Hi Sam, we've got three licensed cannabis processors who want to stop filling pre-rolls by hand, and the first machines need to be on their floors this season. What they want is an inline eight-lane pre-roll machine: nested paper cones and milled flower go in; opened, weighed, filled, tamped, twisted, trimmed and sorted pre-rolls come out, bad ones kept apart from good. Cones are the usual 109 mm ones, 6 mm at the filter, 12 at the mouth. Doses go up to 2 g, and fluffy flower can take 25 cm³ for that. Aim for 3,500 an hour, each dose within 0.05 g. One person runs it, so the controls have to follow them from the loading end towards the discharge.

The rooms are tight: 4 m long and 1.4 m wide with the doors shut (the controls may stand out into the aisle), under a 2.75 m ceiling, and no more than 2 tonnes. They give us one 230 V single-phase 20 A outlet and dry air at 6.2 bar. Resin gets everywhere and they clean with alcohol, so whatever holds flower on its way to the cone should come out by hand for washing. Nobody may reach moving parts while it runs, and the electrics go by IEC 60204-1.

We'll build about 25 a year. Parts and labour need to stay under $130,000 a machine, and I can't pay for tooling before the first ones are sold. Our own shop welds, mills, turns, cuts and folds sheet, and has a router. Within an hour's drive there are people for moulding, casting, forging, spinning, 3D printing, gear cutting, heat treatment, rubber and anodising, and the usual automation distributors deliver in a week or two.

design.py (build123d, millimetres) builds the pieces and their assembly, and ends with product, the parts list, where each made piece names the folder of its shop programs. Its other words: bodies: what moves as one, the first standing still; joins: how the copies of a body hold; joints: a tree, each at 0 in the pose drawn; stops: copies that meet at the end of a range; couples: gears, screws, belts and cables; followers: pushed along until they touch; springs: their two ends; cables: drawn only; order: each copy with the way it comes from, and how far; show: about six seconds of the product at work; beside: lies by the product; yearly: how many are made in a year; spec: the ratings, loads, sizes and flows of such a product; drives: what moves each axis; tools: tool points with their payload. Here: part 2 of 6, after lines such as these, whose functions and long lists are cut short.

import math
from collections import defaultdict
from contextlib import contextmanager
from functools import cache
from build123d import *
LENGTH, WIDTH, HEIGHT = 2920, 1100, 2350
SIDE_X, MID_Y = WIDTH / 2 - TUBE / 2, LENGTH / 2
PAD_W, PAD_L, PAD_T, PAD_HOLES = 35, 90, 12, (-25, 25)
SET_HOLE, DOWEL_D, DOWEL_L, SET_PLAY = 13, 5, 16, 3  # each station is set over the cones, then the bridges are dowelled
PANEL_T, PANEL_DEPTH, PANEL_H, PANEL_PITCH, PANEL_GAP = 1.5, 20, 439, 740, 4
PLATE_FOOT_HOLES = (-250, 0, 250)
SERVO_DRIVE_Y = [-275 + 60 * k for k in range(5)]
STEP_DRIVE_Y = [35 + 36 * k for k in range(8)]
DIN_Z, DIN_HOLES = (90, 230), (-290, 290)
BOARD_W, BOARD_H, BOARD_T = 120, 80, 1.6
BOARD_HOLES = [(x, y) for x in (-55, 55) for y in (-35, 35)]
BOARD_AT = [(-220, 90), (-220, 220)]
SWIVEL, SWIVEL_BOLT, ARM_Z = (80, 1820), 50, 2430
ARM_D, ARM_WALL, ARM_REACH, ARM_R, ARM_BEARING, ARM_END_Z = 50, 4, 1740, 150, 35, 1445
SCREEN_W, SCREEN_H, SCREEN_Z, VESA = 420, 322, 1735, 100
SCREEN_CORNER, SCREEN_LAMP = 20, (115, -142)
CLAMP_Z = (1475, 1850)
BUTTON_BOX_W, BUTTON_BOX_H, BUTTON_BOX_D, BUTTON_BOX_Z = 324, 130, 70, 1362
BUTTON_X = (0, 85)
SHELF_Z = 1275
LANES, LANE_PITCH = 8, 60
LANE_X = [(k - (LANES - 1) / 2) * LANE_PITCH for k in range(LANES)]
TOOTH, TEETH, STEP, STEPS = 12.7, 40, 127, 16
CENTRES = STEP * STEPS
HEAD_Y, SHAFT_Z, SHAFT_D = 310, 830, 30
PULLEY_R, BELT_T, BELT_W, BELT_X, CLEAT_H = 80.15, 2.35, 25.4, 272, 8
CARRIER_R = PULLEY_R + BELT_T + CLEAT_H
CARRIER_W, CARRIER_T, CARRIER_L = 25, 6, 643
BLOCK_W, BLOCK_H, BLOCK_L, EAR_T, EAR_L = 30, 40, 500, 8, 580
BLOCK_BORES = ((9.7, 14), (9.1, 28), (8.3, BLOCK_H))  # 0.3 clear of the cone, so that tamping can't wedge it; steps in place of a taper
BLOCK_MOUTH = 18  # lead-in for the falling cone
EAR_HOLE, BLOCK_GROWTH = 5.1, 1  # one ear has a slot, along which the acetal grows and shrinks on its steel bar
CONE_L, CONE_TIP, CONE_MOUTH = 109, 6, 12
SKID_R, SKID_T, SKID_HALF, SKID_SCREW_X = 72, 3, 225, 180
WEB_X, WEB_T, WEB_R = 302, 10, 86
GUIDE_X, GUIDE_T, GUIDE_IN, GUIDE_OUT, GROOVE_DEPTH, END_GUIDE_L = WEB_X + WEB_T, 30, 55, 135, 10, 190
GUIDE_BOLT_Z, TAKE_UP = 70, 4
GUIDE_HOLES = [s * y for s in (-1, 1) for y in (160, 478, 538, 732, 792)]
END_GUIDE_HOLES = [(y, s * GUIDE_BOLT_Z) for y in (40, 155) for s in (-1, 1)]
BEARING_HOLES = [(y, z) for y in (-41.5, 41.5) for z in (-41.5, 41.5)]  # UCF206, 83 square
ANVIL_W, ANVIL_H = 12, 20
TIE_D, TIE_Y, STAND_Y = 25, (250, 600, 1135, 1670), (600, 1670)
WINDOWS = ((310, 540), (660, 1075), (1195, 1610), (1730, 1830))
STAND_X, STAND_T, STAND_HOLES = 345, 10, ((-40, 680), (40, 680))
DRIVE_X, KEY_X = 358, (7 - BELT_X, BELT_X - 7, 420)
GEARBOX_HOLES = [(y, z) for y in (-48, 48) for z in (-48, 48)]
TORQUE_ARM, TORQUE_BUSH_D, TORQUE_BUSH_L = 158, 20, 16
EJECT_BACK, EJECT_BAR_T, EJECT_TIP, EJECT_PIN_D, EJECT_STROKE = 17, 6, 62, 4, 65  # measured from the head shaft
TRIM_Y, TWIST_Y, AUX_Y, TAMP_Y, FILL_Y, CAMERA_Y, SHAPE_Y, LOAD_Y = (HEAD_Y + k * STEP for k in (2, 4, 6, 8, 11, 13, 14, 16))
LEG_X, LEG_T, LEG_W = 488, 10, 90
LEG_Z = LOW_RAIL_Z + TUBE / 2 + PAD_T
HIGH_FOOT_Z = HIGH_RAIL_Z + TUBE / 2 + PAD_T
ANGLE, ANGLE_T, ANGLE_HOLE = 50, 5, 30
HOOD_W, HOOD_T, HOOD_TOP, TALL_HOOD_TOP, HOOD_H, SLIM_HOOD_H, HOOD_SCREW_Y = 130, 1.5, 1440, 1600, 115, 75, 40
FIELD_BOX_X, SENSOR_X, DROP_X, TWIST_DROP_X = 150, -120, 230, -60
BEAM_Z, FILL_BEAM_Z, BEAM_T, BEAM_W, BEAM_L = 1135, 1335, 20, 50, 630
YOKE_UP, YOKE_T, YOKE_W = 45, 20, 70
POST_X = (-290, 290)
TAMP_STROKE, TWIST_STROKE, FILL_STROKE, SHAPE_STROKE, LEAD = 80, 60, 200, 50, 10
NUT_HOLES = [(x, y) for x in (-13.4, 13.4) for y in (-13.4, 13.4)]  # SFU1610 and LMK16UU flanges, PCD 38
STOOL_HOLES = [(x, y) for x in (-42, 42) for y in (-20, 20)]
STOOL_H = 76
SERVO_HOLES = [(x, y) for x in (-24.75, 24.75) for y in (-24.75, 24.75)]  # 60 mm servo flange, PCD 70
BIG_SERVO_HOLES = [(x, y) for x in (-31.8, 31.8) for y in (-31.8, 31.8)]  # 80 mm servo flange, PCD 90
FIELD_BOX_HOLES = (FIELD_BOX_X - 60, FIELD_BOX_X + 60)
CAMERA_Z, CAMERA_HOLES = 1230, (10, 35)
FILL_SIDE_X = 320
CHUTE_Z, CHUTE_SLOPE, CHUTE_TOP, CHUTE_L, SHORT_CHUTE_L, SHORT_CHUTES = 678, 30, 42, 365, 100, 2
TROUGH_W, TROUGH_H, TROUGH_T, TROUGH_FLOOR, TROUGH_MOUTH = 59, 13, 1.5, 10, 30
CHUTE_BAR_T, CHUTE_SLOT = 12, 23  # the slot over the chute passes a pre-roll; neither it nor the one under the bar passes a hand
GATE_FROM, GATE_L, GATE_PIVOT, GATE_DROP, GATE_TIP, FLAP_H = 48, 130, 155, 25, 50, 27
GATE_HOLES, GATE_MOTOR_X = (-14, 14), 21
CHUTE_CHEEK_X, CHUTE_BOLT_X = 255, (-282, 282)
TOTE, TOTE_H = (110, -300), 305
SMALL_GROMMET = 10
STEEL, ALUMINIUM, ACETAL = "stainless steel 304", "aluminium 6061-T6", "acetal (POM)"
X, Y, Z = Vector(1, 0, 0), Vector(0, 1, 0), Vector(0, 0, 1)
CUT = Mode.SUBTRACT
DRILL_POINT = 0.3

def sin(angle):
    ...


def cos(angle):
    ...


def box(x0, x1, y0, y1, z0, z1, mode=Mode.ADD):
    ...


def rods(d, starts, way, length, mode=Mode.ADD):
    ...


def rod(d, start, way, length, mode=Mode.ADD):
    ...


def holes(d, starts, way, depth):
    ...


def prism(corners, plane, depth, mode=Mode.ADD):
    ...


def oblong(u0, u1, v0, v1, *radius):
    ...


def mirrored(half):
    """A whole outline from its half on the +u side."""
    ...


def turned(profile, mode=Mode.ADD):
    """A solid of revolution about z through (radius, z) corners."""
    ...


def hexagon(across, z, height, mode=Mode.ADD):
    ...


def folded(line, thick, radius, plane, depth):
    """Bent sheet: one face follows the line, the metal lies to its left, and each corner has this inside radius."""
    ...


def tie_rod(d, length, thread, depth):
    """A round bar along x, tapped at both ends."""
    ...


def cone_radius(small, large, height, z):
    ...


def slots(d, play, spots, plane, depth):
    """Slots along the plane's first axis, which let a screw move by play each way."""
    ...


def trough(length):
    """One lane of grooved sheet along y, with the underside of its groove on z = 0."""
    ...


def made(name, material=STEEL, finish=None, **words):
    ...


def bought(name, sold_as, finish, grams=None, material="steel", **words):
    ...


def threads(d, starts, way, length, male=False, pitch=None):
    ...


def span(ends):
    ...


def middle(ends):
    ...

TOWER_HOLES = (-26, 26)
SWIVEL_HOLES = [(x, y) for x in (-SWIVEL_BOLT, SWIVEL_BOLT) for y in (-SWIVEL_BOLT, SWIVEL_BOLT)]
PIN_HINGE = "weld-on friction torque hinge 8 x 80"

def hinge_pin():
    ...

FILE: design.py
@bought("Seam hinge pin", PIN_HINGE, "stainless steel", 28, STEEL)
def make_seam_hinge_pin():
    """Its leaf reaches through the seam between two panels to the stud."""
    with BuildPart() as part:
        hinge_pin()
        box(-3, -1, 0, PANEL_DEPTH + 4, -40, 0)
    return part.part


@bought("Cabinet hinge eye", PIN_HINGE, "stainless steel", 18, STEEL)
def make_cabinet_hinge_eye():
    with BuildPart() as part:
        rod(8, (0, 0, 0.2), Z, 40)
        box(1, 16, 2, 4, 0.2, 40.2)
        holes(4.1, [(0, 0, 0)], Z, 32)
    return part.part


ISOLATOR_KIT = "main isolator 2-pole 230 V 32 A, lockable, 22 mm centre mount"


@bought("Isolator knob", ISOLATOR_KIT, "#d8401e plastic", 40, "PA6")
def make_isolator_knob():
    with BuildPart() as part:
        turned([(0, -35), (4, -35), (4, -10), (6, -10), (6, -5), (4, -5), (4, 4.05), (29, 4.05), (27, 20), (0, 20)])
        prism(oblong(-7, 7, -26, 26, 4), Plane.XY.offset(20), 14)
    return part.part


@bought("Isolator plate", ISOLATOR_KIT, "#d9d2b8 plastic", 40, "PA6", threads=threads(22, [(0, 0, -3)], -Z, 12, True, 1.5))
def make_isolator_plate():
    with BuildPart() as part:
        prism(oblong(-33, 33, -33, 33, 5), Plane.XY, 4)
        rod(22, (0, 0, 0), -Z, 15)
        holes(8.1, [(0, 0, 4)], -Z, 19)
        holes(12.1, [(0, 0, -4.95)], -Z, 5.1)
    return part.part


@bought("Isolator switch", "switch block 2-pole 230 V 32 A for the main isolator", "grey plastic", 160, "PA6", threads=threads(22, [(0, 0, -PANEL_T)], -Z, 15, False, 1.5))
def make_isolator_switch():
    with BuildPart() as part:
        box(-24, 24, -30, 30, -70, -PANEL_T)
        holes(22, [(0, 0, -PANEL_T)], -Z, 15)
        holes(8.1, [(0, 0, -PANEL_T)], -Z, 34)
    return part.part


TOWER_KIT = "LED signal tower 70 mm, 24 V 6 W, three tiers, brass inserts in its foot"
TOWER_TAPS = [(x, 0, 0) for x in TOWER_HOLES]


@bought("Tower base", TOWER_KIT, "dark grey plastic", 260, "PC", threads=threads(5, TOWER_TAPS, -Z, 10))
def make_tower_base():
    with BuildPart() as part:
        turned([(6, 0), (35, 0), (35, -10), (12, -10), (12, -100), (33, -105), (35, -165), (0, -165), (0, -20), (6, -20)])
        holes(5, TOWER_TAPS, -Z, 10)
    return part.part


def tower_tier():
    turned([(0, 0), (33, 0), (33, -54), (35, -54), (35, -68), (0, -68)])


@bought("Red tier", TOWER_KIT, "#a01818 plastic", 80, "PC")
def make_red_tier():
    with BuildPart() as part:
        tower_tier()
    return part.part


@bought("Amber tier", TOWER_KIT, "#c8a020 plastic", 80, "PC")
def make_amber_tier():
    with BuildPart() as part:
        tower_tier()
    return part.part


@bought("Green tier", TOWER_KIT, "#20d890 plastic", 80, "PC")
def make_green_tier():
    with BuildPart() as part:
        tower_tier()
    return part.part


@bought("Grommet", "rubber grommet for a 40 mm hole", "black rubber", 8, "rubber")
def make_grommet():
    with BuildPart() as part:
        turned([(17, -5), (20.5, -5), (20.5, 0), (24, 0), (24, 3), (17, 3)])
    return part.part


@bought("Small grommet", "rubber grommet for a 10 mm hole", "black rubber", 1, "rubber")
def make_small_grommet():
    with BuildPart() as part:
        turned([(3.1, -5), (SMALL_GROMMET / 2 + 0.2, -5), (SMALL_GROMMET / 2 + 0.2, 0), (7, 0), (7, 2), (3.1, 2)])
    return part.part


# ---- Controls: three folded plates stand along the cabinet's middle, with their gear on the -x face

GEAR_PLATE_T, SERVO_DRIVE_H, STEP_DRIVE_H, DRIVE_Z = 4, 170, 118, 170
AIR_UNIT_AT, VALVES_AT = (180, 235), (80, 75)
AIR_UNIT_HOLES, VALVE_HOLES = (-100, 100), (-175, 175)


def gear_plate(tapped):
    folded([(0, 310), (0, 0), (45, 0)], GEAR_PLATE_T, 5, Plane.XZ.offset(-310), 620)
    holes(5.5, [(25, y, 0) for y in PLATE_FOOT_HOLES], Z, GEAR_PLATE_T)
    holes(4, [(0, y, z) for y, z in tapped], X, GEAR_PLATE_T)


def drive_holes(ys, height):
    return [(y, DRIVE_Z + s * (height / 2 + 6)) for y in ys for s in (-1, 1)]


@made("Drive plate")
def make_drive_plate():
    with BuildPart() as part:
        gear_plate(drive_holes(SERVO_DRIVE_Y, SERVO_DRIVE_H) + drive_holes(STEP_DRIVE_Y, STEP_DRIVE_H))
    return part.part


@made("Control plate")
def make_control_plate():
    with BuildPart() as part:
        gear_plate([(y, z) for y in DIN_HOLES for z in DIN_Z])
    return part.part


@made("Air plate")
def make_air_plate():
    with BuildPart() as part:
        gear_plate([(y + dy, z) for (y, z), dys in ((AIR_UNIT_AT, AIR_UNIT_HOLES), (VALVES_AT, VALVE_HOLES)) for dy in dys])
        holes(4.2, [(0, y + u, z + v) for y, z in BOARD_AT for u, v in BOARD_HOLES], X, GEAR_PLATE_T)
    return part.part


def drive_case(width, height, depth):
    """A book-shaped drive with a fixing tab at top and bottom, cooling slots and a row of plugs in front."""
    box(-depth, 0, -width / 2, width / 2, -height / 2, height / 2)
    box(-3, 0, -8, 8, -height / 2 - 12, height / 2 + 12)
    holes(4.5, [(0, 0, s * (height / 2 + 6)) for s in (-1, 1)], -X, 3)
    for z in (-0.4, -0.1, 0.2):
        box(-depth - 10, -depth, -6, 6, z * height, (z + 0.2) * height)
    for x in (0.15, 0.3, 0.45):
        box(-x * depth - 4, -x * depth, -width / 2, 6 - width / 2, -height / 2, height / 2, CUT)


@bought("Servo drive", "EtherCAT servo drive 230 V 750 W, 12 A peak, with safe torque off and brake output", "dark grey plastic", 1400, "PC")
def make_servo_drive():
    with BuildPart() as part:
        drive_case(50, SERVO_DRIVE_H, 150)
    return part.part


@bought("Stepper drive", "closed-loop stepper drive 48 V 3 A", "black paint", 280, "aluminium")
def make_stepper_drive():
    with BuildPart() as part:
        drive_case(27, STEP_DRIVE_H, 76)
    return part.part


@bought("DIN rail", "top-hat rail 35 x 7.5, EN 60715, 600 long", "zinc steel", 200)
def make_din_rail():
    with BuildPart() as part:
        prism([(0, -13.5), (0, 13.5), (-6.5, 13.5), (-6.5, 17.5), (-7.5, 17.5), (-7.5, 12.5), (-1, 12.5), (-1, -12.5), (-7.5, -12.5), (-7.5, -17.5), (-6.5, -17.5), (-6.5, -13.5)], Plane.XZ.offset(-300), 600)
        holes(4.5, [(0, y, 0) for y in DIN_HOLES], -X, 1)
    return part.part


def rail_unit(name, sold_as, finish, grams, width, height, depth):
    """Gear that clips on the 35 mm rail, with a terminal step above and below."""

    @bought(name, sold_as + ", DIN rail clip", finish, grams, "PC")
    def make_rail_unit():
        with BuildPart() as part:
            prism([(-3, 17.5), (-3, height / 2), (22 - depth, height / 2), (22 - depth, height / 2 - 14), (-depth, height / 2 - 14), (-depth, 14 - height / 2), (22 - depth, 14 - height / 2), (22 - depth, -height / 2), (-3, -height / 2), (-3, -17.5), (-7.5, -17.5), (-7.5, 17.5)], Plane.XZ.offset(-width / 2), width)
        return part.part

    return make_rail_unit


make_breaker = rail_unit("Breaker", "circuit breaker 2-pole 230 V 20 A", "white plastic", 240, 36, 85, 75)
make_contactor = rail_unit("Contactor", "safety contactor 3-pole 230 V 25 A, 24 V coil", "dark grey plastic", 480, 45, 85, 95)
make_supply_24 = rail_unit("Supply 24 V", "power supply 230 V to 24 V 40 A 960 W", "aluminium", 1900, 125, 125, 130)
make_supply_48 = rail_unit("Supply 48 V", "power supply 230 V to 48 V 10 A 480 W", "aluminium", 1500, 85, 125, 130)
make_terminals = rail_unit("Terminals", "terminal block strip 32 A with 57 A feed terminals, earth terminals and a fuse for each branch", "grey plastic", 700, 190, 60, 50)
make_plc = rail_unit("PLC", "motion PLC 24 V 15 W with EtherCAT and 64 inputs and outputs", "black plastic", 1300, 250, 100, 90)
make_safety_relay = rail_unit("Safety relay", "two-channel safety relay 24 V with manual reset", "yellow plastic", 250, 45, 100, 115)
make_network_switch = rail_unit("Network switch", "24-port PoE network switch 24 V 70 W", "#3a5f8a paint", 900, 75, 125, 110)
make_vision_controller = rail_unit("Vision controller", "eight-camera vision controller 24 V 40 W", "dark grey paint", 1800, 130, 125, 140)


@bought("Air unit", "air preparation unit G1/2: filter, regulator 6.2 bar and safety dump valve 24 V", "#c8ccd0 paint", 1900, "aluminium")
def make_air_unit():
    with BuildPart() as part:
        box(-4, 0, -110, 110, -15, 15)
        box(-66, -4, -90, 90, -30, 30)
        rod(50, (-35, -58, -30), -Z, 80)
        rods(40, [(-35, y, 30) for y in (0, 58)], Z, 40)
        rod(40, (-66, 0, 0), -X, 18)
        holes(4.5, [(0, y, 0) for y in AIR_UNIT_HOLES], -X, 4)
    return part.part


@bought("Valve island", "valve island, 20 solenoid valves 24 V 1 W, 6.2 bar, with a pressure regulator and throttles at each", "#9aa4b0 paint", 3200, "aluminium")
def make_valve_island():
    with BuildPart() as part:
        box(-4, 0, -185, 185, -20, 20)
        box(-35, -4, -165, 165, -42, 42)
        with Locations((-50, 0, 0)), GridLocations(1, 16, 1, 20):
            Box(30, 14, 76)
        holes(4.5, [(0, y, 0) for y in VALVE_HOLES], -X, 4)
    return part.part


@made("Feeder board", "FR4", "green plastic")
def make_feeder_board():
    """Pulses the four feeder coils of one bank from 24 V."""
    with BuildPart() as part:
        prism(oblong(-BOARD_W / 2, BOARD_W / 2, -BOARD_H / 2, BOARD_H / 2, 3), Plane.XY, BOARD_T)
        holes(3.2, [(x, y, 0) for x, y in BOARD_HOLES], Z, BOARD_T)
    return part.part


@bought("Standoff", "STANDOFF M3x10", "zinc steel")
def make_standoff():
    with BuildPart() as part:
        turned([(1.5, 0), (2.1, 0), (2.1, 10), (1.5, 10)])
    return part.part


# ======================================================================== swing arm and console

SWIVEL_KIT = "support arm swivel joint for 50 mm tube, with tube clamp, friction brake and end stops"
ARM_SOCKET = 45


@bought("Swivel base", SWIVEL_KIT, "#c8ccd0 paint", 1500, "aluminium")
def make_swivel_base():
    with BuildPart() as part:
        prism(oblong(-65, 65, -65, 65, 12), Plane.XY, 12)
        rod(90, (0, 0, 12), Z, 28)
        holes(60.2, [(0, 0, 5)], Z, 35)
        holes(40, [(0, 0, 0)], Z, 5)
        holes(9, [(x, y, 0) for x, y in SWIVEL_HOLES], Z, 12)
    return part.part


@bought("Swivel head", SWIVEL_KIT, "#c8ccd0 paint", 1400, "aluminium")
def make_swivel_head():
    up = ARM_Z - HEIGHT
    with BuildPart() as part:
        turned([(0, 6), (30, 6), (30, 40.2), (45, 40.2), (45, up + 38, 8), (0, up + 38)])
        rod(68, (0, 0, up), X, 125)
        holes(44, [(0, 0, 6)], Z, up + 18)
        holes(40, [(0, 0, up)], X, ARM_SOCKET)
        holes(ARM_D, [(ARM_SOCKET, 0, up)], X, 80)
    return part.part


@made("Swing arm")
def make_swing_arm():
    with BuildPart() as part:
        with BuildLine(Plane.XZ) as way:
            FilletPolyline((ARM_SOCKET, 0), (ARM_REACH, 0), (ARM_REACH, ARM_END_Z - ARM_Z), radius=ARM_R)
        with BuildSketch(Plane.YZ.offset(ARM_SOCKET)):
            Circle(ARM_D / 2)
            Circle(ARM_D / 2 - ARM_WALL, mode=CUT)
        sweep(path=way.line)
    return part.part


CLAMP_HOLES = [(x, -35, 0) for x in (-42, 42)]


@bought("Tube clamp", "slit clamp block for 50 mm tube, with two M8 clamping screws", "black paint", 900, "aluminium", threads=threads(8, CLAMP_HOLES, Y, 20))
def make_tube_clamp():
    with BuildPart() as part:
        prism(oblong(-78, 78, -35, 35, 10), Plane.XY.offset(-25), 50)
        holes(ARM_D, [(0, 0, -25)], Z, 50)
        box(-1, 1, 0, 35, -25, 25, CUT)
        holes(8, CLAMP_HOLES, Y, 20)
    return part.part


@bought("Arm plug", "ribbed end plug for 50 x 4 tube, with cable entry", "black rubber", 20, "rubber")
def make_arm_plug():
    with BuildPart() as part:
        turned([(11, -4), (ARM_D / 2, -4), (ARM_D / 2, 0), (ARM_D / 2 - ARM_WALL + 0.5, 0), (ARM_D / 2 - ARM_WALL + 0.5, 14), (ARM_D / 2 - ARM_WALL - 0.5, 16), (11, 16)])
    return part.part


SPINE_T = 6
VESA_HOLES = [(x, z) for x in (-VESA / 2, VESA / 2) for z in (-VESA / 2, VESA / 2)]  # VESA 100
BOX_HOLES = [(x, z) for x in (-35, 35) for z in (-35, 35)]
SHELF_HOLES, SHELF_SHEET = (-35, 35), 3


@made("Console spine")
def make_console_spine():
    """z is measured from the middle of the screen."""
    with BuildPart() as part:
        prism(mirrored([(55, SHELF_Z - 20 - SCREEN_Z, 6), (55, -110, 20), (65, -80, 20), (65, CLAMP_Z[1] + 25 - SCREEN_Z, 6)]), Plane.XZ, SPINE_T)
        holes(9, [(x, 0, z - SCREEN_Z) for x, _, _ in CLAMP_HOLES for z in CLAMP_Z], -Y, SPINE_T)
        holes(4.5, [(x, 0, z) for x, z in VESA_HOLES], -Y, SPINE_T)
        holes(5, [(x, 0, BUTTON_BOX_Z + z - SCREEN_Z) for x, z in BOX_HOLES] + [(x, 0, SHELF_Z - SCREEN_Z) for x in SHELF_HOLES], -Y, SPINE_T)
    return part.part


SCREEN = "15 inch stainless touch panel PC 24 V 45 W, VESA 100"


@bought("Screen case", SCREEN, "#7d8083 paint", 7200, STEEL, threads=threads(4, [(x, 0, z) for x, z in VESA_HOLES], -Y, 10))
def make_screen_case():
    w, h = SCREEN_W / 2, SCREEN_H / 2
    with BuildPart() as part:
        box(-75, 75, -12, 0, -75, 75)
        prism(mirrored([(w - SCREEN_CORNER, -h), (w, SCREEN_CORNER - h), (w, h - SCREEN_CORNER), (w - SCREEN_CORNER, h)]), Plane.XZ.offset(12), 63)
        holes(10, [(SCREEN_LAMP[0], -75, SCREEN_LAMP[1])], Y, 3)
        box(-161.5, 161.5, -75, -72, -121.5, 121.5, CUT)
        holes(4, [(x, 0, z) for x, z in VESA_HOLES], -Y, 10)
    return part.part


@bought("Screen glass", SCREEN, "#3f8fc4 plastic", 500, "glass")
def make_screen_glass():
    with BuildPart() as part:
        box(-160, 160, -74, -72, -120, 120)
    return part.part


@bought("Screen corner", SCREEN, "black plastic", 12, "PA6")
def make_screen_corner():
    with BuildPart() as part:
        prism([(0, 0, 4), (SCREEN_CORNER, 0), (0, SCREEN_CORNER)], Plane.XZ.offset(12), 63)
    return part.part


@bought("Screen lamp", SCREEN, "#6a78f0 plastic", 1, "PC")
def make_screen_lamp():
    with BuildPart() as part:
        turned([(0, -3), (5, -3), (5, 1, 0.8), (0, 1)])
    return part.part


FACE_HOLES = [(x, z) for x in (-148, 148) for z in (-51, 51)]
BOX_ENTRY = (-100, 0, 20)
BOX_CORNERS = [(x, -BUTTON_BOX_D, z) for x, z in FACE_HOLES]


@bought("Button box", "stainless push-button enclosure 324 x 130 x 70", "stainless steel", 1500, STEEL, threads=threads(4, BOX_CORNERS, Y, 12))
def make_button_box():
    w, h = BUTTON_BOX_W / 2, BUTTON_BOX_H / 2
    with BuildPart() as part:
        prism(oblong(-w, w, -h, h, 4), Plane.XZ, BUTTON_BOX_D)
        prism(mirrored([(w - 24, 2 - h), (w - 24, 24 - h), (w - 2, 24 - h), (w - 2, h - 24), (w - 24, h - 24), (w - 24, h - 2)]), Plane.XZ.offset(2), BUTTON_BOX_D, CUT)
        holes(4, BOX_CORNERS, Y, 12)
        holes(5.5, [(x, 0, z) for x, z in BOX_HOLES], -Y, 2)
        holes(SMALL_GROMMET, [BOX_ENTRY], -Y, 2)
    return part.part


@made("Button plate", "aluminium 5052-H32", "black paint")
def make_button_plate():
    with BuildPart() as part:
        prism(oblong(-BUTTON_BOX_W / 2, BUTTON_BOX_W / 2, -BUTTON_BOX_H / 2, BUTTON_BOX_H / 2, 4), Plane.XZ, 3)
        holes(4.5, [(x, 0, z) for x, z in FACE_HOLES], -Y, 3)
        holes(22.5, [(x, 0, 5) for x in BUTTON_X], -Y, 3)  # IEC 60947 22.5 mm panel holes
    return part.part


BUTTON_THREAD = threads(22, [(0, 0, -2)], -Z, 14, True, 1)


@bought("Stop button", "emergency stop mushroom button 22 mm, two NC contacts 24 V, twist to release", "#e0481e plastic", 70, "PA6", threads=BUTTON_THREAD)
def make_stop_button():
    with BuildPart() as part:
        turned([(0, -45), (10, -45), (10, -16), (11, -16), (11, 0), (15, 0), (15, 16), (29, 18), (29, 28, 6), (0, 33)])
    return part.part


@bought("Reset button", "lit push button 22 mm, 24 V", "#2038e0 plastic", 50, "PA6", threads=BUTTON_THREAD)
def make_reset_button():
    with BuildPart() as part:
        turned([(0, -45), (10, -45), (10, -16), (11, -16), (11, 0), (16, 0), (15, 10), (12, 10), (12, 13, 2), (0, 13)])
    return part.part


@bought("Button nut", "ring nut M22 x 1", "black plastic", 4, "PA6", threads=threads(22, [(0, 0, 0)], Z, 6, False, 1))
def make_button_nut():
    with BuildPart() as part:
        hexagon(27, 0, 6)
        holes(22, [(0, 0, 0)], Z, 6)
    return part.part


@made("Console shelf")
def make_console_shelf():
    with BuildPart() as part:
        folded([(-150, -52), (-150, -80), (0, -18), (0, 15)], SHELF_SHEET, SHELF_SHEET, Plane.YZ.offset(-BUTTON_BOX_W / 2), BUTTON_BOX_W)
        holes(5.5, [(x, 0, 0) for x in SHELF_HOLES], -Y, SHELF_SHEET)
    return part.part


@bought("Tote", "stacking box with lid 470 x 420 x 305", "#55585a plastic", 2600, "PP", prop=True)
def make_tote():
    with BuildPart() as part:
        with BuildSketch():
            RectangleRounded(410, 360, 25)
        with BuildSketch(Plane.XY.offset(TOTE_H - 30)):
            RectangleRounded(450, 400, 25)
        loft()
        prism(oblong(-235, 235, -210, 210, 30), Plane.XY.offset(TOTE_H - 30), 30)
        prism(oblong(-195, 195, -170, 170, 20), Plane.XY.offset(4), TOTE_H - 10, CUT)
    return part.part


@bought("Tub", "clear food tub 500 x 360 x 150", "clear", 1100, "PC", prop=True)
def make_tub():
    with BuildPart() as part:
        with BuildSketch():
            RectangleRounded(440, 300, 25)
        with BuildSketch(Plane.XY.offset(150)):
            RectangleRounded(476, 336, 25)
        loft()
        prism(oblong(-250, 250, -180, 180, 30), Plane.XY.offset(144), 6)
        with BuildSketch(Plane.XY.offset(3)):
            RectangleRounded(435, 295, 22)
        with BuildSketch(Plane.XY.offset(150)):
            RectangleRounded(470, 330, 22)
        loft(mode=CUT)
    return part.part


# ======================================================================== conveyor: y runs from the head shaft, z from the shafts' height


ANVIL_Y = [90, 400, *[y - HEAD_Y for y in (AUX_Y, TAMP_Y, FILL_Y, SHAPE_Y)]]
ANVIL_TOP = SKID_R - SKID_T


@made("Conveyor web")
def make_conveyor_web():
    with BuildPart() as part:
        with BuildSketch(Plane.YZ):
            with Locations((CENTRES / 2, 0)):
                SlotCenterToCenter(CENTRES, 2 * WEB_R)
            for ends in WINDOWS:
                with Locations((middle(ends), 0)):
                    RectangleRounded(span(ends), 80, 30, mode=CUT)
            Circle(24, mode=CUT)
            with Locations(*[(y, s * (ANVIL_TOP - ANVIL_H / 2 + 0.2)) for y in ANVIL_Y for s in (-1, 1)]):
                Rectangle(ANVIL_W + 0.4, ANVIL_H + 0.4, mode=CUT)
        extrude(amount=WEB_T)
        for d, spots in ((48, [(0, 0)]), (11, BEARING_HOLES), (9, END_GUIDE_HOLES)):
            slots(d, TAKE_UP, [(CENTRES - y, z) for y, z in spots], Plane.YZ, WEB_T)  # belt take-up
        holes(10, [(0, y, z) for y, z in BEARING_HOLES], X, WEB_T)
        holes(11, [(0, y, 0) for y in TIE_Y], X, WEB_T)
        holes(8, [(0, CENTRES / 2 + y, s * GUIDE_BOLT_Z) for y in GUIDE_HOLES for s in (-1, 1)], X, WEB_T)
        holes(8, [(0, y, z) for y, z in END_GUIDE_HOLES], X, WEB_T)
    return part.part


@made("Conveyor tie")
def make_conveyor_tie():
    with BuildPart() as part:
        tie_rod(TIE_D, 2 * WEB_X, 10, 30)
    return part.part


@made("Anvil")
def make_anvil():
    """Lies in both webs under the skid plate, and takes the tamping force"""
    with BuildPart() as part:
        box(0.5 - GUIDE_X, GUIDE_X - 0.5, -ANVIL_W / 2, ANVIL_W / 2, -ANVIL_H, 0)
        holes(5, [(s * SKID_SCREW_X, 0, 0) for s in (-1, 1)], -Z, ANVIL_H)
    return part.part


@made("Skid plate")
def make_skid_plate():
    """The filter tips slide on it from the denester to the head shaft, so every cone stands at one height; crumbs fall through its slots"""
    ribs = [0, *ANVIL_Y, CENTRES + 15]
    with BuildPart() as part:
        with BuildSketch():
            with Locations((0, ribs[-1] / 2)):
                RectangleRounded(2 * SKID_HALF, ribs[-1], 5)
            for bay in zip(ribs, ribs[1:]):
                with Locations(*[(x + LANE_PITCH / 2, middle(bay)) for x in LANE_X[:-1]]):
                    RectangleRounded(36, span(bay) - 30, 8, mode=CUT)
        extrude(amount=SKID_T)
        holes(5.5, [(s * SKID_SCREW_X, y, 0) for s in (-1, 1) for y in ANVIL_Y], Z, SKID_T)
    return part.part


@made("Stand spacer")
def make_stand_spacer():
    with BuildPart() as part:
        turned([(5.5, 0), (15, 0), (15, STAND_X - GUIDE_X), (5.5, STAND_X - GUIDE_X)])
    return part.part


TENSION_T, TENSION_L, TENSION_Y = 25, 20, 88


@made("Tension block")
def make_tension_block():
    with BuildPart() as part:
        box(0, TENSION_T, -TENSION_L / 2, TENSION_L / 2, -15, 15)
        holes(10, [(TENSION_T / 2, -TENSION_L / 2, 0)], Y, TENSION_L)
    return part.part


@bought("Take-up nut", "ISO4035 M10", "stainless steel", material=STEEL)
def make_take_up_nut():
    """Locks the take-up screw against its block"""
    with BuildPart() as part:
        hexagon(16, 0, 5)
        holes(10, [(0, 0, 0)], Z, 5)
    return part.part


@made("Nut plate")
def make_nut_plate():
    """Tail bearing and end track are both bolted to it through the web's slots, so they move as one when the belts are tensioned."""
    with BuildPart() as part:
        prism([(54, -54, 12), (54, 54, 12), (-25, 82, 10), (-168, 82, 10), (-168, -82, 10), (-25, -82, 10)], Plane.YZ, WEB_T)
        prism(oblong(-140, -64, -54, 54, 15), Plane.YZ, WEB_T, CUT)
        holes(44, [(0, 0, 0)], X, WEB_T)
        holes(8, [(0, -y, z) for y, z in END_GUIDE_HOLES], X, WEB_T)
        holes(10, [(0, y, z) for y, z in BEARING_HOLES], X, WEB_T)
    return part.part


FLANGE_BEARING = "stainless flange bearing unit UCF206, sealed, with set-screw clamp collar"


@bought("Bearing housing", FLANGE_BEARING, "stainless steel", 850)
def make_bearing_housing():
    with BuildPart() as part:
        prism(oblong(-54, 54, -54, 54, 13), Plane.XY, 13)
        turned([(0, 13), (42, 13), (38, 31), (0, 31)])
        holes(44.1, [(0, 0, 0)], Z, 31)
        holes(12, [(x, y, 0) for x, y in BEARING_HOLES], Z, 13)
    return part.part


@bought("Bearing insert", FLANGE_BEARING, "steel", 300)
def make_bearing_insert():
    with BuildPart() as part:
        turned([(SHAFT_D / 2, 2), (22, 2), (22, 40), (SHAFT_D / 2, 40)])
    return part.part


KEY_L, KEY_W, KEY_H, KEY_SEAT = 36, 8, 7, 11  # DIN 6885 A 8 x 7 on a 30 mm shaft
SHAFT_END, HEAD_SHAFT_END = 352, 480


def keyed_shaft(end, keys):
    rod(SHAFT_D, (-SHAFT_END, 0, 0), X, SHAFT_END + end)
    with BuildSketch(Plane.XY.offset(KEY_SEAT)) as seats:
        with Locations(*[(x, 0) for x in keys]):
            SlotOverall(KEY_L, KEY_W)
    extrude(seats.sketch, amount=KEY_H, mode=CUT)


@made("Head shaft")
def make_head_shaft():
    with BuildPart() as part:
        keyed_shaft(HEAD_SHAFT_END, KEY_X)
    return part.part


@made("Tail shaft")
def make_tail_shaft():
    with BuildPart() as part:
        keyed_shaft(SHAFT_END, KEY_X[:2])
    return part.part


@bought("Key", "parallel key DIN 6885 A 8 x 7 x 36", "steel")
def make_key():
    with BuildPart() as part:
        with BuildSketch():
            SlotOverall(KEY_L, KEY_W)
        extrude(amount=KEY_H)
    return part.part


def keyed_bore(x0, x1):
    holes(SHAFT_D, [(x0, 0, 0)], X, x1 - x0)
    box(x0, x1, -KEY_W / 2, KEY_W / 2, 0, KEY_SEAT + KEY_H + 0.3, CUT)


PULLEY_SCREW = (-23, 0, 30)


@bought("Pulley", "timing pulley 40 H 100, bore 30 with keyway", "aluminium", 1500, "aluminium", threads=threads(6, [PULLEY_SCREW], -Z, 11.7))
def make_pulley():
    with BuildPart() as part:
        with BuildSketch(Plane.YZ.offset(-16)):
            Circle(PULLEY_R)
            with PolarLocations(PULLEY_R, TEETH):
                Polygon((-2.6, -2.5), (0.5, -3.65), (0.5, 3.65), (-2.6, 2.5), align=None, mode=CUT)
        extrude(amount=32)
        rod(60, (-16, 0, 0), -X, 14)
        keyed_bore(-30, 16)
        holes(6, [PULLEY_SCREW], -Z, 14)
    return part.part


BELT = "steel-cord polyurethane timing belt H100, 4572 long, with pin joint and 36 cleats with M5 locking inserts"
BELT_TOOTH = [(-3.05, PULLEY_R + 0.5), (-3.05, PULLEY_R), (-2.2, PULLEY_R - 2.3), (2.2, PULLEY_R - 2.3), (3.05, PULLEY_R), (3.05, PULLEY_R + 0.5)]
CLEAT = oblong(-5, 5, PULLEY_R + 1, CARRIER_R)
BELT_BACK = TOOTH / 2 - 0.5


@bought("Belt run", BELT, "#4a4d50 plastic", 330, "TPU", threads=threads(5, [(0, -k * STEP, CARRIER_R) for k in range(STEPS)], -Z, 8))
def make_belt_run():
    with BuildPart() as part:
        with BuildSketch(Plane.YZ.offset(-BELT_W / 2)):
            Polygon(*oblong(BELT_BACK + 1 - CENTRES, BELT_BACK, PULLEY_R, PULLEY_R + BELT_T), align=None)
            with Locations(*[(-k * TOOTH, 0) for k in range(round(CENTRES / TOOTH))]):
                Polygon(*BELT_TOOTH, align=None)
            with Locations(*[(-k * STEP, 0) for k in range(STEPS)]):
                Polygon(*CLEAT, align=None)
        extrude(amount=BELT_W)
        holes(5, [(0, -k * STEP, CARRIER_R) for k in range(STEPS)], -Z, 8)
    return part.part

@bought("Belt wrap", BELT, "#4a4d50 plastic", 42, "TPU", threads=threads(5, [(0, 0, CARRIER_R)], -Z, 8) + threads(5, [(0, -CARRIER_R, 0)], Y, 8))
def make_belt_wrap():
    lead = math.degrees(BELT_BACK / (PULLEY_R + BELT_T))
    ends = [(-200 * sin(a), 200 * cos(a)) for a in (-lead, 45, 90, 135, 180 - 360 / TEETH + lead)]
    with BuildPart() as part:
        with BuildSketch(Plane.YZ.offset(-BELT_W / 2)):
            Circle(PULLEY_R + BELT_T)
            Circle(PULLEY_R, mode=CUT)
            Polygon((0, 0), *ends, align=None, mode=Mode.INTERSECT)
            with PolarLocations(0, TEETH // 2, 0, 180):
                Polygon(*BELT_TOOTH, align=None)
            with PolarLocations(0, 2, 0, 180):
                Polygon(*CLEAT, align=None)
        extrude(amount=BELT_W)
        holes(5, [(0, 0, CARRIER_R)], -Z, 8)
        holes(5, [(0, -CARRIER_R, 0)], Y, 8)
    return part.part


@made("Carrier bar")
def make_carrier_bar():
    with BuildPart() as part:
        box(-CARRIER_L / 2, CARRIER_L / 2, -CARRIER_W / 2, CARRIER_W / 2, 0, CARRIER_T)
        holes(9, [(x, 0, 0) for x in LANE_X], Z, CARRIER_T)
        holes(5.1, [(s * BELT_X, 0, 0) for s in (-1, 1)], Z, CARRIER_T)
    return part.part


@made("Cone block", ACETAL, "white plastic")
def make_cone_block():
    """The change part for 109 mm cones; two thumb screws free it."""
    with BuildPart() as part:
        box(-BLOCK_L / 2, BLOCK_L / 2, -BLOCK_W / 2, BLOCK_W / 2, 0, BLOCK_H)
        box(-EAR_L / 2, EAR_L / 2, -BLOCK_W / 2, BLOCK_W / 2, 0, EAR_T)
        for d, depth in BLOCK_BORES:
            holes(d, [(x, 0, BLOCK_H) for x in LANE_X], -Z, depth)
        for d, depth in BLOCK_BORES[:-1]:
            with Locations(*[(x, 0, BLOCK_H - depth) for x in LANE_X]):
                Cone(0, d / 2, DRILL_POINT * d, align=(Align.CENTER, Align.CENTER, Align.MAX), mode=CUT)  # the drill's point leads the tip past each step
        with Locations(*[(x, 0, BLOCK_H) for x in LANE_X]):
            Cone(0, BLOCK_MOUTH / 2, BLOCK_MOUTH / 2, align=(Align.CENTER, Align.CENTER, Align.MAX), mode=CUT)
        holes(EAR_HOLE, [(-BELT_X, 0, 0)], Z, EAR_T)
        slots(EAR_HOLE, BLOCK_GROWTH, [(BELT_X, 0)], Plane.XY, EAR_T)
    return part.part


@bought("Thumb screw", "knurled thumb screw DIN 653 M5 x 20", "stainless steel", 13, STEEL, threads=threads(5, [(0, 0, -5)], -Z, 15, True))
def make_thumb_screw():
    with BuildPart() as part:
        turned([(0, -20), (2.5, -20), (2.5, 0), (10, 0), (10, 4), (0, 4)])
    return part.part


@bought("Short thumb screw", "knurled thumb screw M5 x 10, threaded to the head", "stainless steel", 11, STEEL, threads=threads(5, [(0, 0, 0)], -Z, 10, True))
def make_short_thumb_screw():
    with BuildPart() as part:
        turned([(0, -10), (2.5, -10), (2.5, 0), (10, 0), (10, 4), (0, 4)])
    return part.part


TRACK_PLAY, FLARE, FLARE_L = 0.2, 1, 6  # every groove opens by the flare at each joint
GROOVE = (CARRIER_R - TRACK_PLAY, CARRIER_R + CARRIER_T + TRACK_PLAY)
TRACK_L = CENTRES - 2 * (END_GUIDE_L + TAKE_UP + 0.5)


def groove_mouth(end):
    """The last corners of the groove's inner and outer wall."""
    return [[(end - FLARE_L, wall), (end, wall + out * FLARE)] for wall, out in zip(GROOVE, (-1, 1))]


TRACK_WALLS = [mirrored(wall[::-1]) for wall in groove_mouth(TRACK_L / 2)]


@made("Track", "HDPE", "white plastic")
def make_track():
    """Wear strip; the ends of the carrier bars run in its groove."""
    with BuildPart() as part:
        box(0, GUIDE_T, -TRACK_L / 2, TRACK_L / 2, GUIDE_IN, GUIDE_OUT)
        prism(TRACK_WALLS[0][::-1] + TRACK_WALLS[1], Plane.YZ, GROOVE_DEPTH, CUT)
        holes(9, [(0, y, GUIDE_BOLT_Z) for y in GUIDE_HOLES], X, GUIDE_T)
        holes(8, [(0, 0, CARRIER_R + CARRIER_T / 2)], X, GUIDE_T)  # home sensor
    return part.part


SENSOR_L = 55


@bought("Home sensor", "inductive proximity sensor M8 x 1, 24 V, non-flush, 6 mm range on all metals", "chrome", 15, "brass", threads=threads(8, [(0, 0, 2)], Z, SENSOR_L - 4, True, 1))
def make_home_sensor():
    with BuildPart() as part:
        turned([(0, 0), (3.2, 0), (4, 2), (4, SENSOR_L - 2), (3, SENSOR_L), (0, SENSOR_L)])
    return part.part


@bought("Sensor nut", "ISO4035 M8x1", "stainless steel", material=STEEL)
def make_sensor_nut():
    with BuildPart() as part:
        hexagon(13, 0, 4)
        holes(8, [(0, 0, 0)], Z, 4)
    return part.part


END_GROOVE = (CARRIER_R - 0.5, CARRIER_R + 7.5)
END_WALLS = [[(0, bend), (15, bend), (60, wall), *mouth] for bend, wall, mouth in zip(END_GROOVE, GROOVE, groove_mouth(END_GUIDE_L))]
END_WINDOW = oblong(-62, 122, -58, 58, 15)


@made("End track", "HDPE", "white plastic")
def make_end_track():
    """Its groove is wide round the pulley, where the bars' corners need room, and narrows to the track's along the straights."""
    with BuildPart() as part:
        with BuildSketch(Plane.YZ):
            Circle(GUIDE_OUT)
            Polygon(*oblong(0, END_GUIDE_L, -GUIDE_OUT, GUIDE_OUT), align=None)
        extrude(amount=GUIDE_T)
        with BuildSketch(Plane.YZ):
            Circle(END_GROOVE[1])
            Circle(END_GROOVE[0], mode=CUT)
            Polygon(*oblong(0, GUIDE_OUT, -GUIDE_OUT, GUIDE_OUT), align=None, mode=CUT)
            Polygon(*END_WALLS[0], *END_WALLS[1][::-1], align=None)
            mirror(about=Plane.XZ)
        extrude(amount=GROOVE_DEPTH, mode=CUT)
        prism(END_WINDOW, Plane.YZ, GUIDE_T, CUT)
        holes(9, [(0, y, z) for y, z in END_GUIDE_HOLES], X, GUIDE_T)
    return part.part


# ---- Ejector: at the quarter turn eight pins push the row out of its block from behind, and it tips onto the flaps

EJECT_ARM_T, EJECT_RAM_T, EJECT_RAM_END = 8, 20, 130
EJECT_RAM_Z = -TIE_D / 2 - EJECT_ARM_T - EJECT_RAM_T / 2
EJECT_RAM_HOLES, EJECT_ROD_X = (40, 110), (-12.5, 12.5)
EJECT_TAPS = [(x, -EJECT_BACK, EJECT_RAM_Z) for x in (-20, 20)]


@made("Ejector arm")
def make_ejector_arm():
    with BuildPart() as part:
        box(-30, 30, 22, TIE_Y[0] + 15, -TIE_D / 2 - EJECT_ARM_T, -TIE_D / 2)
        holes(5, [(0, y, -TIE_D / 2) for y in EJECT_RAM_HOLES], -Z, EJECT_ARM_T)
    return part.part


EJECT_RAM = "twin-rod pneumatic cylinder 16 x 65, with reed switches"


@bought("Ejector cylinder", EJECT_RAM, "aluminium", 380, "aluminium")
def make_ejector_cylinder():
    with BuildPart() as part:
        box(-29, 29, -5, EJECT_RAM_END, EJECT_RAM_Z - EJECT_RAM_T / 2, EJECT_RAM_Z + EJECT_RAM_T / 2)
        holes(8.1, [(x, -5, EJECT_RAM_Z) for x in EJECT_ROD_X], Y, 50)
        holes(16.1, [(x, 45, EJECT_RAM_Z) for x in EJECT_ROD_X], Y, EJECT_STROKE + 8)
        holes(5.5, [(0, y, EJECT_RAM_Z - EJECT_RAM_T / 2) for y in EJECT_RAM_HOLES], Z, EJECT_RAM_T)
    return part.part


@bought("Ejector piston", EJECT_RAM, "chrome", 160, threads=threads(5, EJECT_TAPS, Y, 10))
def make_ejector_piston():
    with BuildPart() as part:
        box(-28, 28, -EJECT_BACK, 10 - EJECT_BACK, EJECT_RAM_Z - 9, EJECT_RAM_Z + 9)
        rods(8, [(x, 10 - EJECT_BACK, EJECT_RAM_Z) for x in EJECT_ROD_X], Y, EJECT_STROKE + EJECT_BACK + 35)
        rods(16, [(x, 45 + EJECT_STROKE, EJECT_RAM_Z) for x in EJECT_ROD_X], Y, 8)
        holes(5, EJECT_TAPS, Y, 10)
    return part.part


@made("Ejector bar")
def make_ejector_bar():
    end = LANE_X[-1] + 10
    with BuildPart() as part:
        prism(mirrored([(32, EJECT_RAM_Z - 12, 5), (60, -20, 20), (end, -9, 4), (end, 9, 4)]), Plane.XZ.offset(EJECT_BACK), EJECT_BAR_T)
        holes(EJECT_PIN_D + 0.1, [(x, -EJECT_BACK, 0) for x in LANE_X], -Y, EJECT_BAR_T)
        holes(5.5, EJECT_TAPS, -Y, EJECT_BAR_T)
    return part.part


@made("Ejector pin")
def make_ejector_pin():
    with BuildPart() as part:
        rod(EJECT_PIN_D, (0, 0, 0), Z, EJECT_TIP - EJECT_BACK)
    return part.part


@made("Torque arm")
def make_torque_arm():
    """The gearbox rides on the head shaft, and only this arm keeps it from turning"""
    with BuildPart() as part:
        prism(mirrored([(24, -TORQUE_ARM - 24, 18), (62, -62, 10), (62, 62, 12)]), Plane.YZ, STAND_T)
        holes(52, [(0, 0, 0)], X, STAND_T)
        holes(TORQUE_BUSH_D, [(0, 0, -TORQUE_ARM)], X, STAND_T)
        holes(8, [(0, y, z) for y, z in GEARBOX_HOLES], X, STAND_T)
    return part.part


@bought("Torque bush", "bonded rubber bush 10 x 20 x 16 with inner and outer steel sleeves", "black rubber", 20)
def make_torque_bush():
    r = TORQUE_BUSH_D / 2 + 0.02
    with BuildPart() as part:
        turned([(5.1, 0), (7.5, 0), (7.5, 1), (r - 0.5, 1), (r, 1.5), (r, TORQUE_BUSH_L - 1), (7.5, TORQUE_BUSH_L - 1), (7.5, TORQUE_BUSH_L), (5.1, TORQUE_BUSH_L)])
    return part.part


REDUCER = "right-angle servo gearbox 50:1, hollow shaft 30, 150 Nm, with torque limiter and clamp hub"
GEARBOX_L, GEARBOX_NECK, GEARBOX_UP = 96, 125, 30
GEARBOX_TAPS = [(GEARBOX_L / 2 + x, GEARBOX_NECK, GEARBOX_UP + z) for x, z in BIG_SERVO_HOLES]


@bought("Gearbox", REDUCER, "black paint", 6200, "aluminium", threads=threads(6, GEARBOX_TAPS, -Y, 14))
def make_gearbox():
    with BuildPart() as part:
        prism(oblong(-60, 60, -60, 60, 10), Plane.YZ, 12)
        rod(100, (12, 0, 0), X, GEARBOX_L - 12)
        box(GEARBOX_L / 2 - 26, GEARBOX_L / 2 + 26, -38, 38, 0, GEARBOX_UP + 28)
        box(GEARBOX_L / 2 - 26, GEARBOX_L / 2 + 26, 0, 70, -10, GEARBOX_UP + 10)
        box(GEARBOX_L / 2 - 41, GEARBOX_L / 2 + 41, 70, GEARBOX_NECK, GEARBOX_UP - 41, GEARBOX_UP + 41)
        holes(46.2, [(0, 0, 0)], X, GEARBOX_L)
        holes(12.2, [(GEARBOX_L / 2, -30, GEARBOX_UP)], Y, 110)
        holes(34, [(GEARBOX_L / 2, 80, GEARBOX_UP)], Y, 45)
        holes(70, [(GEARBOX_L / 2, GEARBOX_NECK, GEARBOX_UP)], -Y, 4)
        holes(9, [(0, y, z) for y, z in GEARBOX_HOLES], X, 12)
        holes(6, GEARBOX_TAPS, -Y, 14)
    return part.part


OUTPUT_SCREW = (GEARBOX_L + 7, 23, 0)


@bought("Gearbox output", REDUCER, "steel", threads=threads(6, [OUTPUT_SCREW], -Y, 8))
def make_gearbox_output():
    with BuildPart() as part:
        rod(46, (0, 0, 0), X, GEARBOX_L + 14)
        keyed_bore(0, GEARBOX_L + 14)
        holes(6, [OUTPUT_SCREW], -Y, 10)
    return part.part


@bought("Gearbox input", REDUCER, "steel")
def make_gearbox_input():
    with BuildPart() as part:
        turned([(0, -154), (6, -154), (6, -44), (16, -44), (16, -6), (9.5, -6), (9.5, -36), (0, -36)])
    return part.part


def servo_stator(size, length, pilot, bore, screw_holes, d):
    """The flange lies on z = 0 and the shaft points down; encoder cap and plugs are at the far end."""
    half, corner = size / 2, size * 0.3
    prism(oblong(-half, half, -half, half, 3), Plane.XY, 8)
    prism(mirrored([(half - corner, -half), (half, corner - half), (half, half - corner), (half - corner, half)]), Plane.XY.offset(8), length - 8)
    rod(pilot, (0, 0, 0), -Z, 3)
    for z in (length - 62, length - 26):
        box(half, half + 14, -10, 10, z, z + 20)
    holes(bore + 0.2, [(0, 0, -3)], Z, length - 15)
    holes(size / 2 + 1, [(0, 0, 15)], Z, length / 2)
    holes(d, [(x, y, 0) for x, y in screw_holes], Z, 8)


def servo_rotor(size, length, shaft, out):
    turned([(0, -out), (shaft / 2, -out), (shaft / 2, 15.5), (size / 4, 15.5), (size / 4, length / 2 + 14.5), (shaft / 2, length / 2 + 14.5), (shaft / 2, length - 19), (0, length - 19)])


BIG_SERVO = "AC servo motor 750 W 230 V 2.4 Nm 3000 rpm, 80 mm flange, absolute encoder"


@bought("Conveyor servo", BIG_SERVO, "black paint", 2200)
def make_conveyor_servo():
    with BuildPart() as part:
        servo_stator(80, 135, 70, 19, BIG_SERVO_HOLES, 6.6)
    return part.part


@bought("Conveyor rotor", BIG_SERVO, "steel", 800)
def make_conveyor_rotor():
    with BuildPart() as part:
        servo_rotor(80, 135, 19, 35)
    return part.part


@bought("Paper cone", "pre-rolled paper cone 109 mm with filter tip", "#f2ead8 paint", 0.3, "card", prop=True)
def make_paper_cone():
    with BuildPart() as part:
        turned([(0, 0), (CONE_TIP / 2, 0), (CONE_MOUTH / 2, CONE_L), (CONE_MOUTH / 2 - 0.3, CONE_L), (CONE_TIP / 2 + 0.4, 26), (0, 26)])
    return part.part


@bought("Pre-roll", "filled paper cone 109 mm with twisted tip", "#f2ead8 paint", material="card", prop=True)
def make_pre_roll():
    shoulder = 86
    with BuildPart() as part:
        turned([(0, 0), (CONE_TIP / 2, 0), (cone_radius(CONE_TIP / 2, CONE_MOUTH / 2, CONE_L, shoulder), shoulder), (1.2, shoulder + 4), (1.2, CONE_L - 4), (0, CONE_L - 4)])
    return part.part


# ======================================================================== discharge: y runs up the slope, z = 0 is the underside of the grooves


@made("Chute")
def make_chute():
    with BuildPart() as part:
        trough(CHUTE_L)
    return part.part


@made("Short chute")
def make_short_chute():
    """The two left lanes end at the frame, and need a bin of their own when they run."""
    with BuildPart() as part:
        trough(SHORT_CHUTE_L)
    return part.part


@made("Reject flap")
def make_reject_flap():
    """A deep vee, which keeps each pre-roll in its lane as it lands; the flanks are cut back at the lip to swing past the chute."""
    root, rim = Vector(TROUGH_FLOOR / 2, 0, 0), Vector(TROUGH_W / 2 - 1, 0, FLAP_H)
    with BuildPart() as part:
        folded([(-rim.X, rim.Z), (-root.X, 0), (root.X, 0), (rim.X, rim.Z)], TROUGH_T, TROUGH_T, Plane.XZ.offset(-GATE_L), GATE_L)
        for side in (-1, 1):
            flank = Vector(side * (rim.X - root.X), 0, rim.Z).normalized()
            prism([(6, 0), (40, 0), (40, 14)], Plane(root * side, x_dir=flank, z_dir=flank.cross(Y)).offset(-3), 6, CUT)
    return part.part


@made("Flap hub")
def make_flap_hub():
    with BuildPart() as part:
        prism(mirrored([(10, -10, 4), (10, 5), (18, GATE_DROP)]), Plane.YZ.offset(-4), 8)
        holes(6, [(-4, 0, 0)], X, 8)
        holes(4, [(0, 0, -10)], Z, 10)
    return part.part


VANE = "pneumatic vane rotary actuator size 20, 0.7 Nm at 6 bar, with adjustable end stops"
VANE_TAPS = [(GATE_MOTOR_X, y, -21) for y in GATE_HOLES]


@bought("Flap actuator", VANE, "aluminium", 110, "aluminium", threads=threads(4, VANE_TAPS, Z, 8))
def make_flap_actuator():
    with BuildPart() as part:
        rod(42, (GATE_MOTOR_X - 14, 0, 0), X, 28)
        box(GATE_MOTOR_X - 14, GATE_MOTOR_X + 14, -21, 21, -21, 0)
        holes(6.1, [(0, 0, 0)], X, GATE_MOTOR_X + 11)
        holes(4, VANE_TAPS, Z, 8)
    return part.part


@bought("Flap shaft", VANE, "steel")
def make_flap_shaft():
    with BuildPart() as part:
        rod(6, (-5, 0, 0), X, GATE_MOTOR_X + 15)
        box(-5, 5, -3, 3, -3, -2.5, CUT)  # flat for the set screw
    return part.part


@made("Flap bar")
def make_flap_bar():
    with BuildPart() as part:
        box(-CHUTE_CHEEK_X, CHUTE_CHEEK_X, -25, 25, 0, 10)
        holes(4.5, [(x + GATE_MOTOR_X, y, 0) for x in LANE_X for y in GATE_HOLES], Z, 10)
    return part.part


@made("Chute bar")
def make_chute_bar():
    with BuildPart() as part:
        box(-CHUTE_CHEEK_X, CHUTE_CHEEK_X, -20, 20, 0, CHUTE_BAR_T)
    return part.part


@made("Chute foot")
def make_chute_foot():
    with BuildPart() as part:
        box(-300, 300, -20, 20, 0, 8)
        holes(9, [(x, 0, 0) for x in CHUTE_BOLT_X], Z, 8)
    return part.part


@made("Chute cheek")
def make_chute_cheek():
    with BuildPart() as part:
        prism([(-60, 0, 5), (120, 0, 10), (205, 60, 10), (150, 150, 15), (-60, 30, 10)], Plane.YZ, 6)
    return part.part


# ======================================================================== station bridges and their lifts


@made("Foot angle")
def make_foot_angle():
    with BuildPart() as part:
        prism([(0, 0), (ANGLE, 0), (ANGLE, ANGLE_T), (ANGLE_T, ANGLE_T), (ANGLE_T, ANGLE), (0, ANGLE)], Plane.XZ.offset(-LEG_W / 2), LEG_W)
        holes(SET_HOLE, [(SIDE_X - LEG_X - LEG_T, y, 0) for y in PAD_HOLES], Z, ANGLE_T)
        holes(SET_HOLE, [(0, y, ANGLE_HOLE) for y in PAD_HOLES], X, ANGLE_T)
        holes(DOWEL_D, [(SIDE_X - LEG_X - LEG_T, 0, 0)], Z, ANGLE_T)  # reamed with the pad once the bridge is set
    return part.part


@bought("Bridge bolt", "hexagon bolt M8 x 16 with captive washer 24 x 2, ISO 10644", "stainless steel", material=STEEL, threads=threads(8, [(0, 0, 0)], -Z, 14, True))
def make_bridge_bolt():
    with BuildPart() as part:
        turned([(0, -14), (4, -14), (4, 0), (12, 0), (12, 2), (0, 2)])
        hexagon(13, 2, 5.3)
    return part.part


@bought("Dowel", f"ISO2338 {DOWEL_D}x{DOWEL_L}", "stainless steel", material=STEEL)
def make_dowel():
    with BuildPart() as part:
        rod(DOWEL_D, (0, 0, 0), Z, DOWEL_L)
        chamfer(part.edges().filter_by(GeomType.CIRCLE), 0.5)
    return part.part


def bridge_leg(top, feet, arm=()):
    """z runs from the lower pads; the head closes the end of the hood."""
    head, half = top - HOOD_T - LEG_Z, HOOD_W / 2 - HOOD_T
    side = [(LEG_W / 2, 0), (LEG_W / 2, head - HOOD_H), (half, head - HOOD_H + 10), (half, head, 2)]
    prism(mirrored(side)[:-1] + list(arm) + [(-LEG_W / 2, 0)], Plane.YZ, LEG_T)
    holes(8, [(0, y, z + ANGLE_HOLE - LEG_Z) for y in PAD_HOLES for z in feet], X, LEG_T)
    holes(5, [(LEG_T / 2, s * HOOD_SCREW_Y, head) for s in (-1, 1)], -Z, 14)


@made("Bridge leg")
def make_bridge_leg():
    with BuildPart() as part:
        bridge_leg(HOOD_TOP, (LEG_Z, HIGH_FOOT_Z))
    return part.part


@made("Tall leg")
def make_tall_leg():
    reach, z = CAMERA_Y - SHAPE_Y + 5, CAMERA_Z - LEG_Z
    with BuildPart() as part:
        bridge_leg(TALL_HOOD_TOP, (LEG_Z,), [(-LEG_W / 2, z + 90, 10), (reach, z + 60, 6), (reach, z - 12, 6), (-LEG_W / 2, z - 50, 10)])
    return part.part


def hood(height, drops):
    """z = 0 is the top; the cable drops come in through the large holes."""
    half = LEG_X + LEG_T
    folded([(HOOD_W / 2, -height), (HOOD_W / 2, 0), (-HOOD_W / 2, 0), (-HOOD_W / 2, -height)], HOOD_T, HOOD_T, Plane.YZ.offset(-half), 2 * half)
    holes(5.5, [(s * (half - LEG_T / 2), t * HOOD_SCREW_Y, 0) for s in (-1, 1) for t in (-1, 1)], -Z, HOOD_T)
    holes(40, [(x, 0, 0) for x in drops], -Z, HOOD_T)


@made("Hood")
def make_hood():
    with BuildPart() as part:
        hood(HOOD_H - 5, [DROP_X])
    return part.part


@made("Slim hood")
def make_slim_hood():
    with BuildPart() as part:
        hood(SLIM_HOOD_H, [DROP_X, TWIST_DROP_X])
    return part.part


PRESS = 0.02  # locates the guide posts; a screw and end washer hold them up
BUSH_D, BUSH_L, LONG_BUSH_L, BUSH_FLANGE, BUSH_FLANGE_T = 28, 37, 70, 37, 6  # LMK16UU and LMK16LUU
BUSH_TOP = BEAM_T + BUSH_FLANGE_T


def yoke(half, drive_holes, d):
    box(-half, half, -YOKE_W / 2, YOKE_W / 2, 0, YOKE_T)
    holes(21, [(0, 0, 0)], Z, YOKE_T)
    holes(8, [(SENSOR_X, 0, 0)], Z, YOKE_T)
    holes(16 - PRESS, [(x, 0, 0) for x in POST_X], Z, YOKE_T)
    holes(d, [(x, y, 0) for x, y in drive_holes], Z, YOKE_T)
    holes(5, [(x, 0, YOKE_T) for x in FIELD_BOX_HOLES], -Z, 14)


@made("Yoke")
def make_yoke():
    with BuildPart() as part:
        yoke(LEG_X, STOOL_HOLES, 6)
    return part.part


@made("Fill yoke")
def make_fill_yoke():
    with BuildPart() as part:
        yoke(FILL_SIDE_X, STOOL_HOLES, 6)
    return part.part


RAM_32_HOLES = [(x, y) for x in (-16.25, 16.25) for y in (-16.25, 16.25)]  # ISO 21287, bore 32


@made("Shaper yoke")
def make_shaper_yoke():
    with BuildPart() as part:
        yoke(LEG_X, RAM_32_HOLES, 5)
    return part.part


def guide_post(name, stroke, bush=BUSH_L):
    """z = 0 is the yoke's top; the beam's bush meets the end buffer after this stroke."""
    length = YOKE_T + YOKE_UP + stroke + bush - BUSH_TOP

    @bought(name, f"hardened and ground linear shaft 16 x {length}, both ends tapped M8", "chrome", threads=threads(8, [(0, 0, -length)], Z, 16) + threads(8, [(0, 0, 0)], -Z, 16))
    def make_guide_post():
        with BuildPart() as part:
            turned([(4, -length), (7.5, -length), (8, 0.5 - length), (8, -0.5), (7.5, 0), (4, 0), (4, -16), (0, -16), (0, 16 - length), (4, 16 - length)])
        return part.part

    return make_guide_post


make_tamp_post = guide_post("Tamp post", TAMP_STROKE)
make_twist_post = guide_post("Twist post", TWIST_STROKE, LONG_BUSH_L)
make_fill_post = guide_post("Fill post", FILL_STROKE)
make_shaper_post = guide_post("Shaper post", SHAPE_STROKE)


END_WASHER_T = 3


@bought("End washer", "shaft end washer 8.4 x 25 x 3", "stainless steel", material=STEEL)
def make_end_washer():
    with BuildPart() as part:
        turned(oblong(4.2, 12.5, 0, END_WASHER_T))
    return part.part


def linear_bush(name, size, grams, length):
    """z = 0 is the beam's underside."""
    r, low = BUSH_D / 2 - 0.01, BUSH_TOP - length

    @bought(name, f"sealed linear ball bush {size} with square flange", "steel", grams)
    def make_bush():
        with BuildPart() as part:
            turned([(0, low), (r - 0.5, low), (r, low + 0.5), (r, BEAM_T), (0, BEAM_T)])
            prism(oblong(-BUSH_FLANGE / 2, BUSH_FLANGE / 2, -BUSH_FLANGE / 2, BUSH_FLANGE / 2, 4), Plane.XY.offset(BEAM_T), BUSH_FLANGE_T)
            holes(16.04, [(0, 0, low)], Z, length)
            holes(4.5, [(x, y, BEAM_T) for x, y in NUT_HOLES], Z, BUSH_FLANGE_T)
            holes(7.5, [(x, y, BEAM_T + 2) for x, y in NUT_HOLES], Z, BUSH_FLANGE_T)
        return part.part

    return make_bush


make_linear_bush = linear_bush("Linear bush", "LMK16UU", 105, BUSH_L)
make_long_bush = linear_bush("Long bush", "LMK16LUU", 190, LONG_BUSH_L)  # two ball circuits in a row carry the twister's overhang


@bought("Stop ring", "polyurethane shaft bumper 16 x 28 x 19", "#d8a020 plastic", 9, "TPU")
def make_stop_ring():
    with BuildPart() as part:
        turned(oblong(7.8, 14, 0, YOKE_UP - BUSH_TOP))  # stretched over the post
    return part.part


@bought("End buffer", "steel-backed buffer 26 x 8 with M8 stud", "black rubber", 18, threads=threads(8, [(0, 0, 0)], Z, 12, True))
def make_end_buffer():
    with BuildPart() as part:
        turned([(0, -8), (12, -8), (13, -7), (13, 0), (4, 0), (4, 12), (0, 12)])
    return part.part


def ball_screw_set(name, stroke):
    """Screw and nut of one set; z = 0 is the yoke's top for the screw and the beam's top for the nut."""
    sold_as, length = f"ball screw SFU1610 with nut, wipers and food-grade grease, for {stroke} mm stroke", YOKE_T + YOKE_UP + stroke + 30

    @bought(f"{name} ball screw", sold_as, "steel", threads=threads(12, [(0, 0, 21)], Z, 9, True, 1))
    def make_ball_screw():
        with BuildPart() as part:
            turned([(0, -length), (7, -length), (8, 1 - length), (8, 1), (6, 1), (6, 30), (5, 30), (5, 44), (0, 44)])
        return part.part

    @bought(f"{name} ball nut", sold_as, "steel", 220)
    def make_ball_nut():
        with BuildPart() as part:
            turned([(8.05, -47), (13.5, -47), (13.98, -46.5), (13.98, 0), (24, 0), (24, 10), (8.05, 10)])
            box(-20, 20, -24, 24, -47, 10, Mode.INTERSECT)
            holes(5.5, [(x, y, 0) for x, y in NUT_HOLES], Z, 10)
        return part.part

    return make_ball_screw, make_ball_nut


make_tamp_ball_screw, make_tamp_ball_nut = ball_screw_set("Tamp", TAMP_STROKE)
make_twist_ball_screw, make_twist_ball_nut = ball_screw_set("Twist", TWIST_STROKE)
make_fill_ball_screw, make_fill_ball_nut = ball_screw_set("Fill", FILL_STROKE)

STOOL = "motor bracket MBK12 with paired angular contact bearings 7001 and lock nut"
STOOL_TAPS = [(x, y, STOOL_H) for x, y in SERVO_HOLES]


@bought("Motor stool", STOOL, "blackened steel", 900, threads=threads(5, STOOL_TAPS, -Z, 12))
def make_motor_stool():
    with BuildPart() as part:
        box(-50, 50, -31, 31, 0, 12)
        box(-31, 31, -31, 31, 12, STOOL_H)
        holes(20.1, [(0, 0, 0)], Z, 30)
        holes(40, [(0, 0, 29.5)], Z, STOOL_H)
        holes(50, [(0, 0, STOOL_H)], -Z, 4)
        box(-16, 16, -31, 31, 32, 64, CUT)
        holes(6.6, [(x, y, 0) for x, y in STOOL_HOLES], Z, 12)
        holes(5, STOOL_TAPS, -Z, 12)
    return part.part
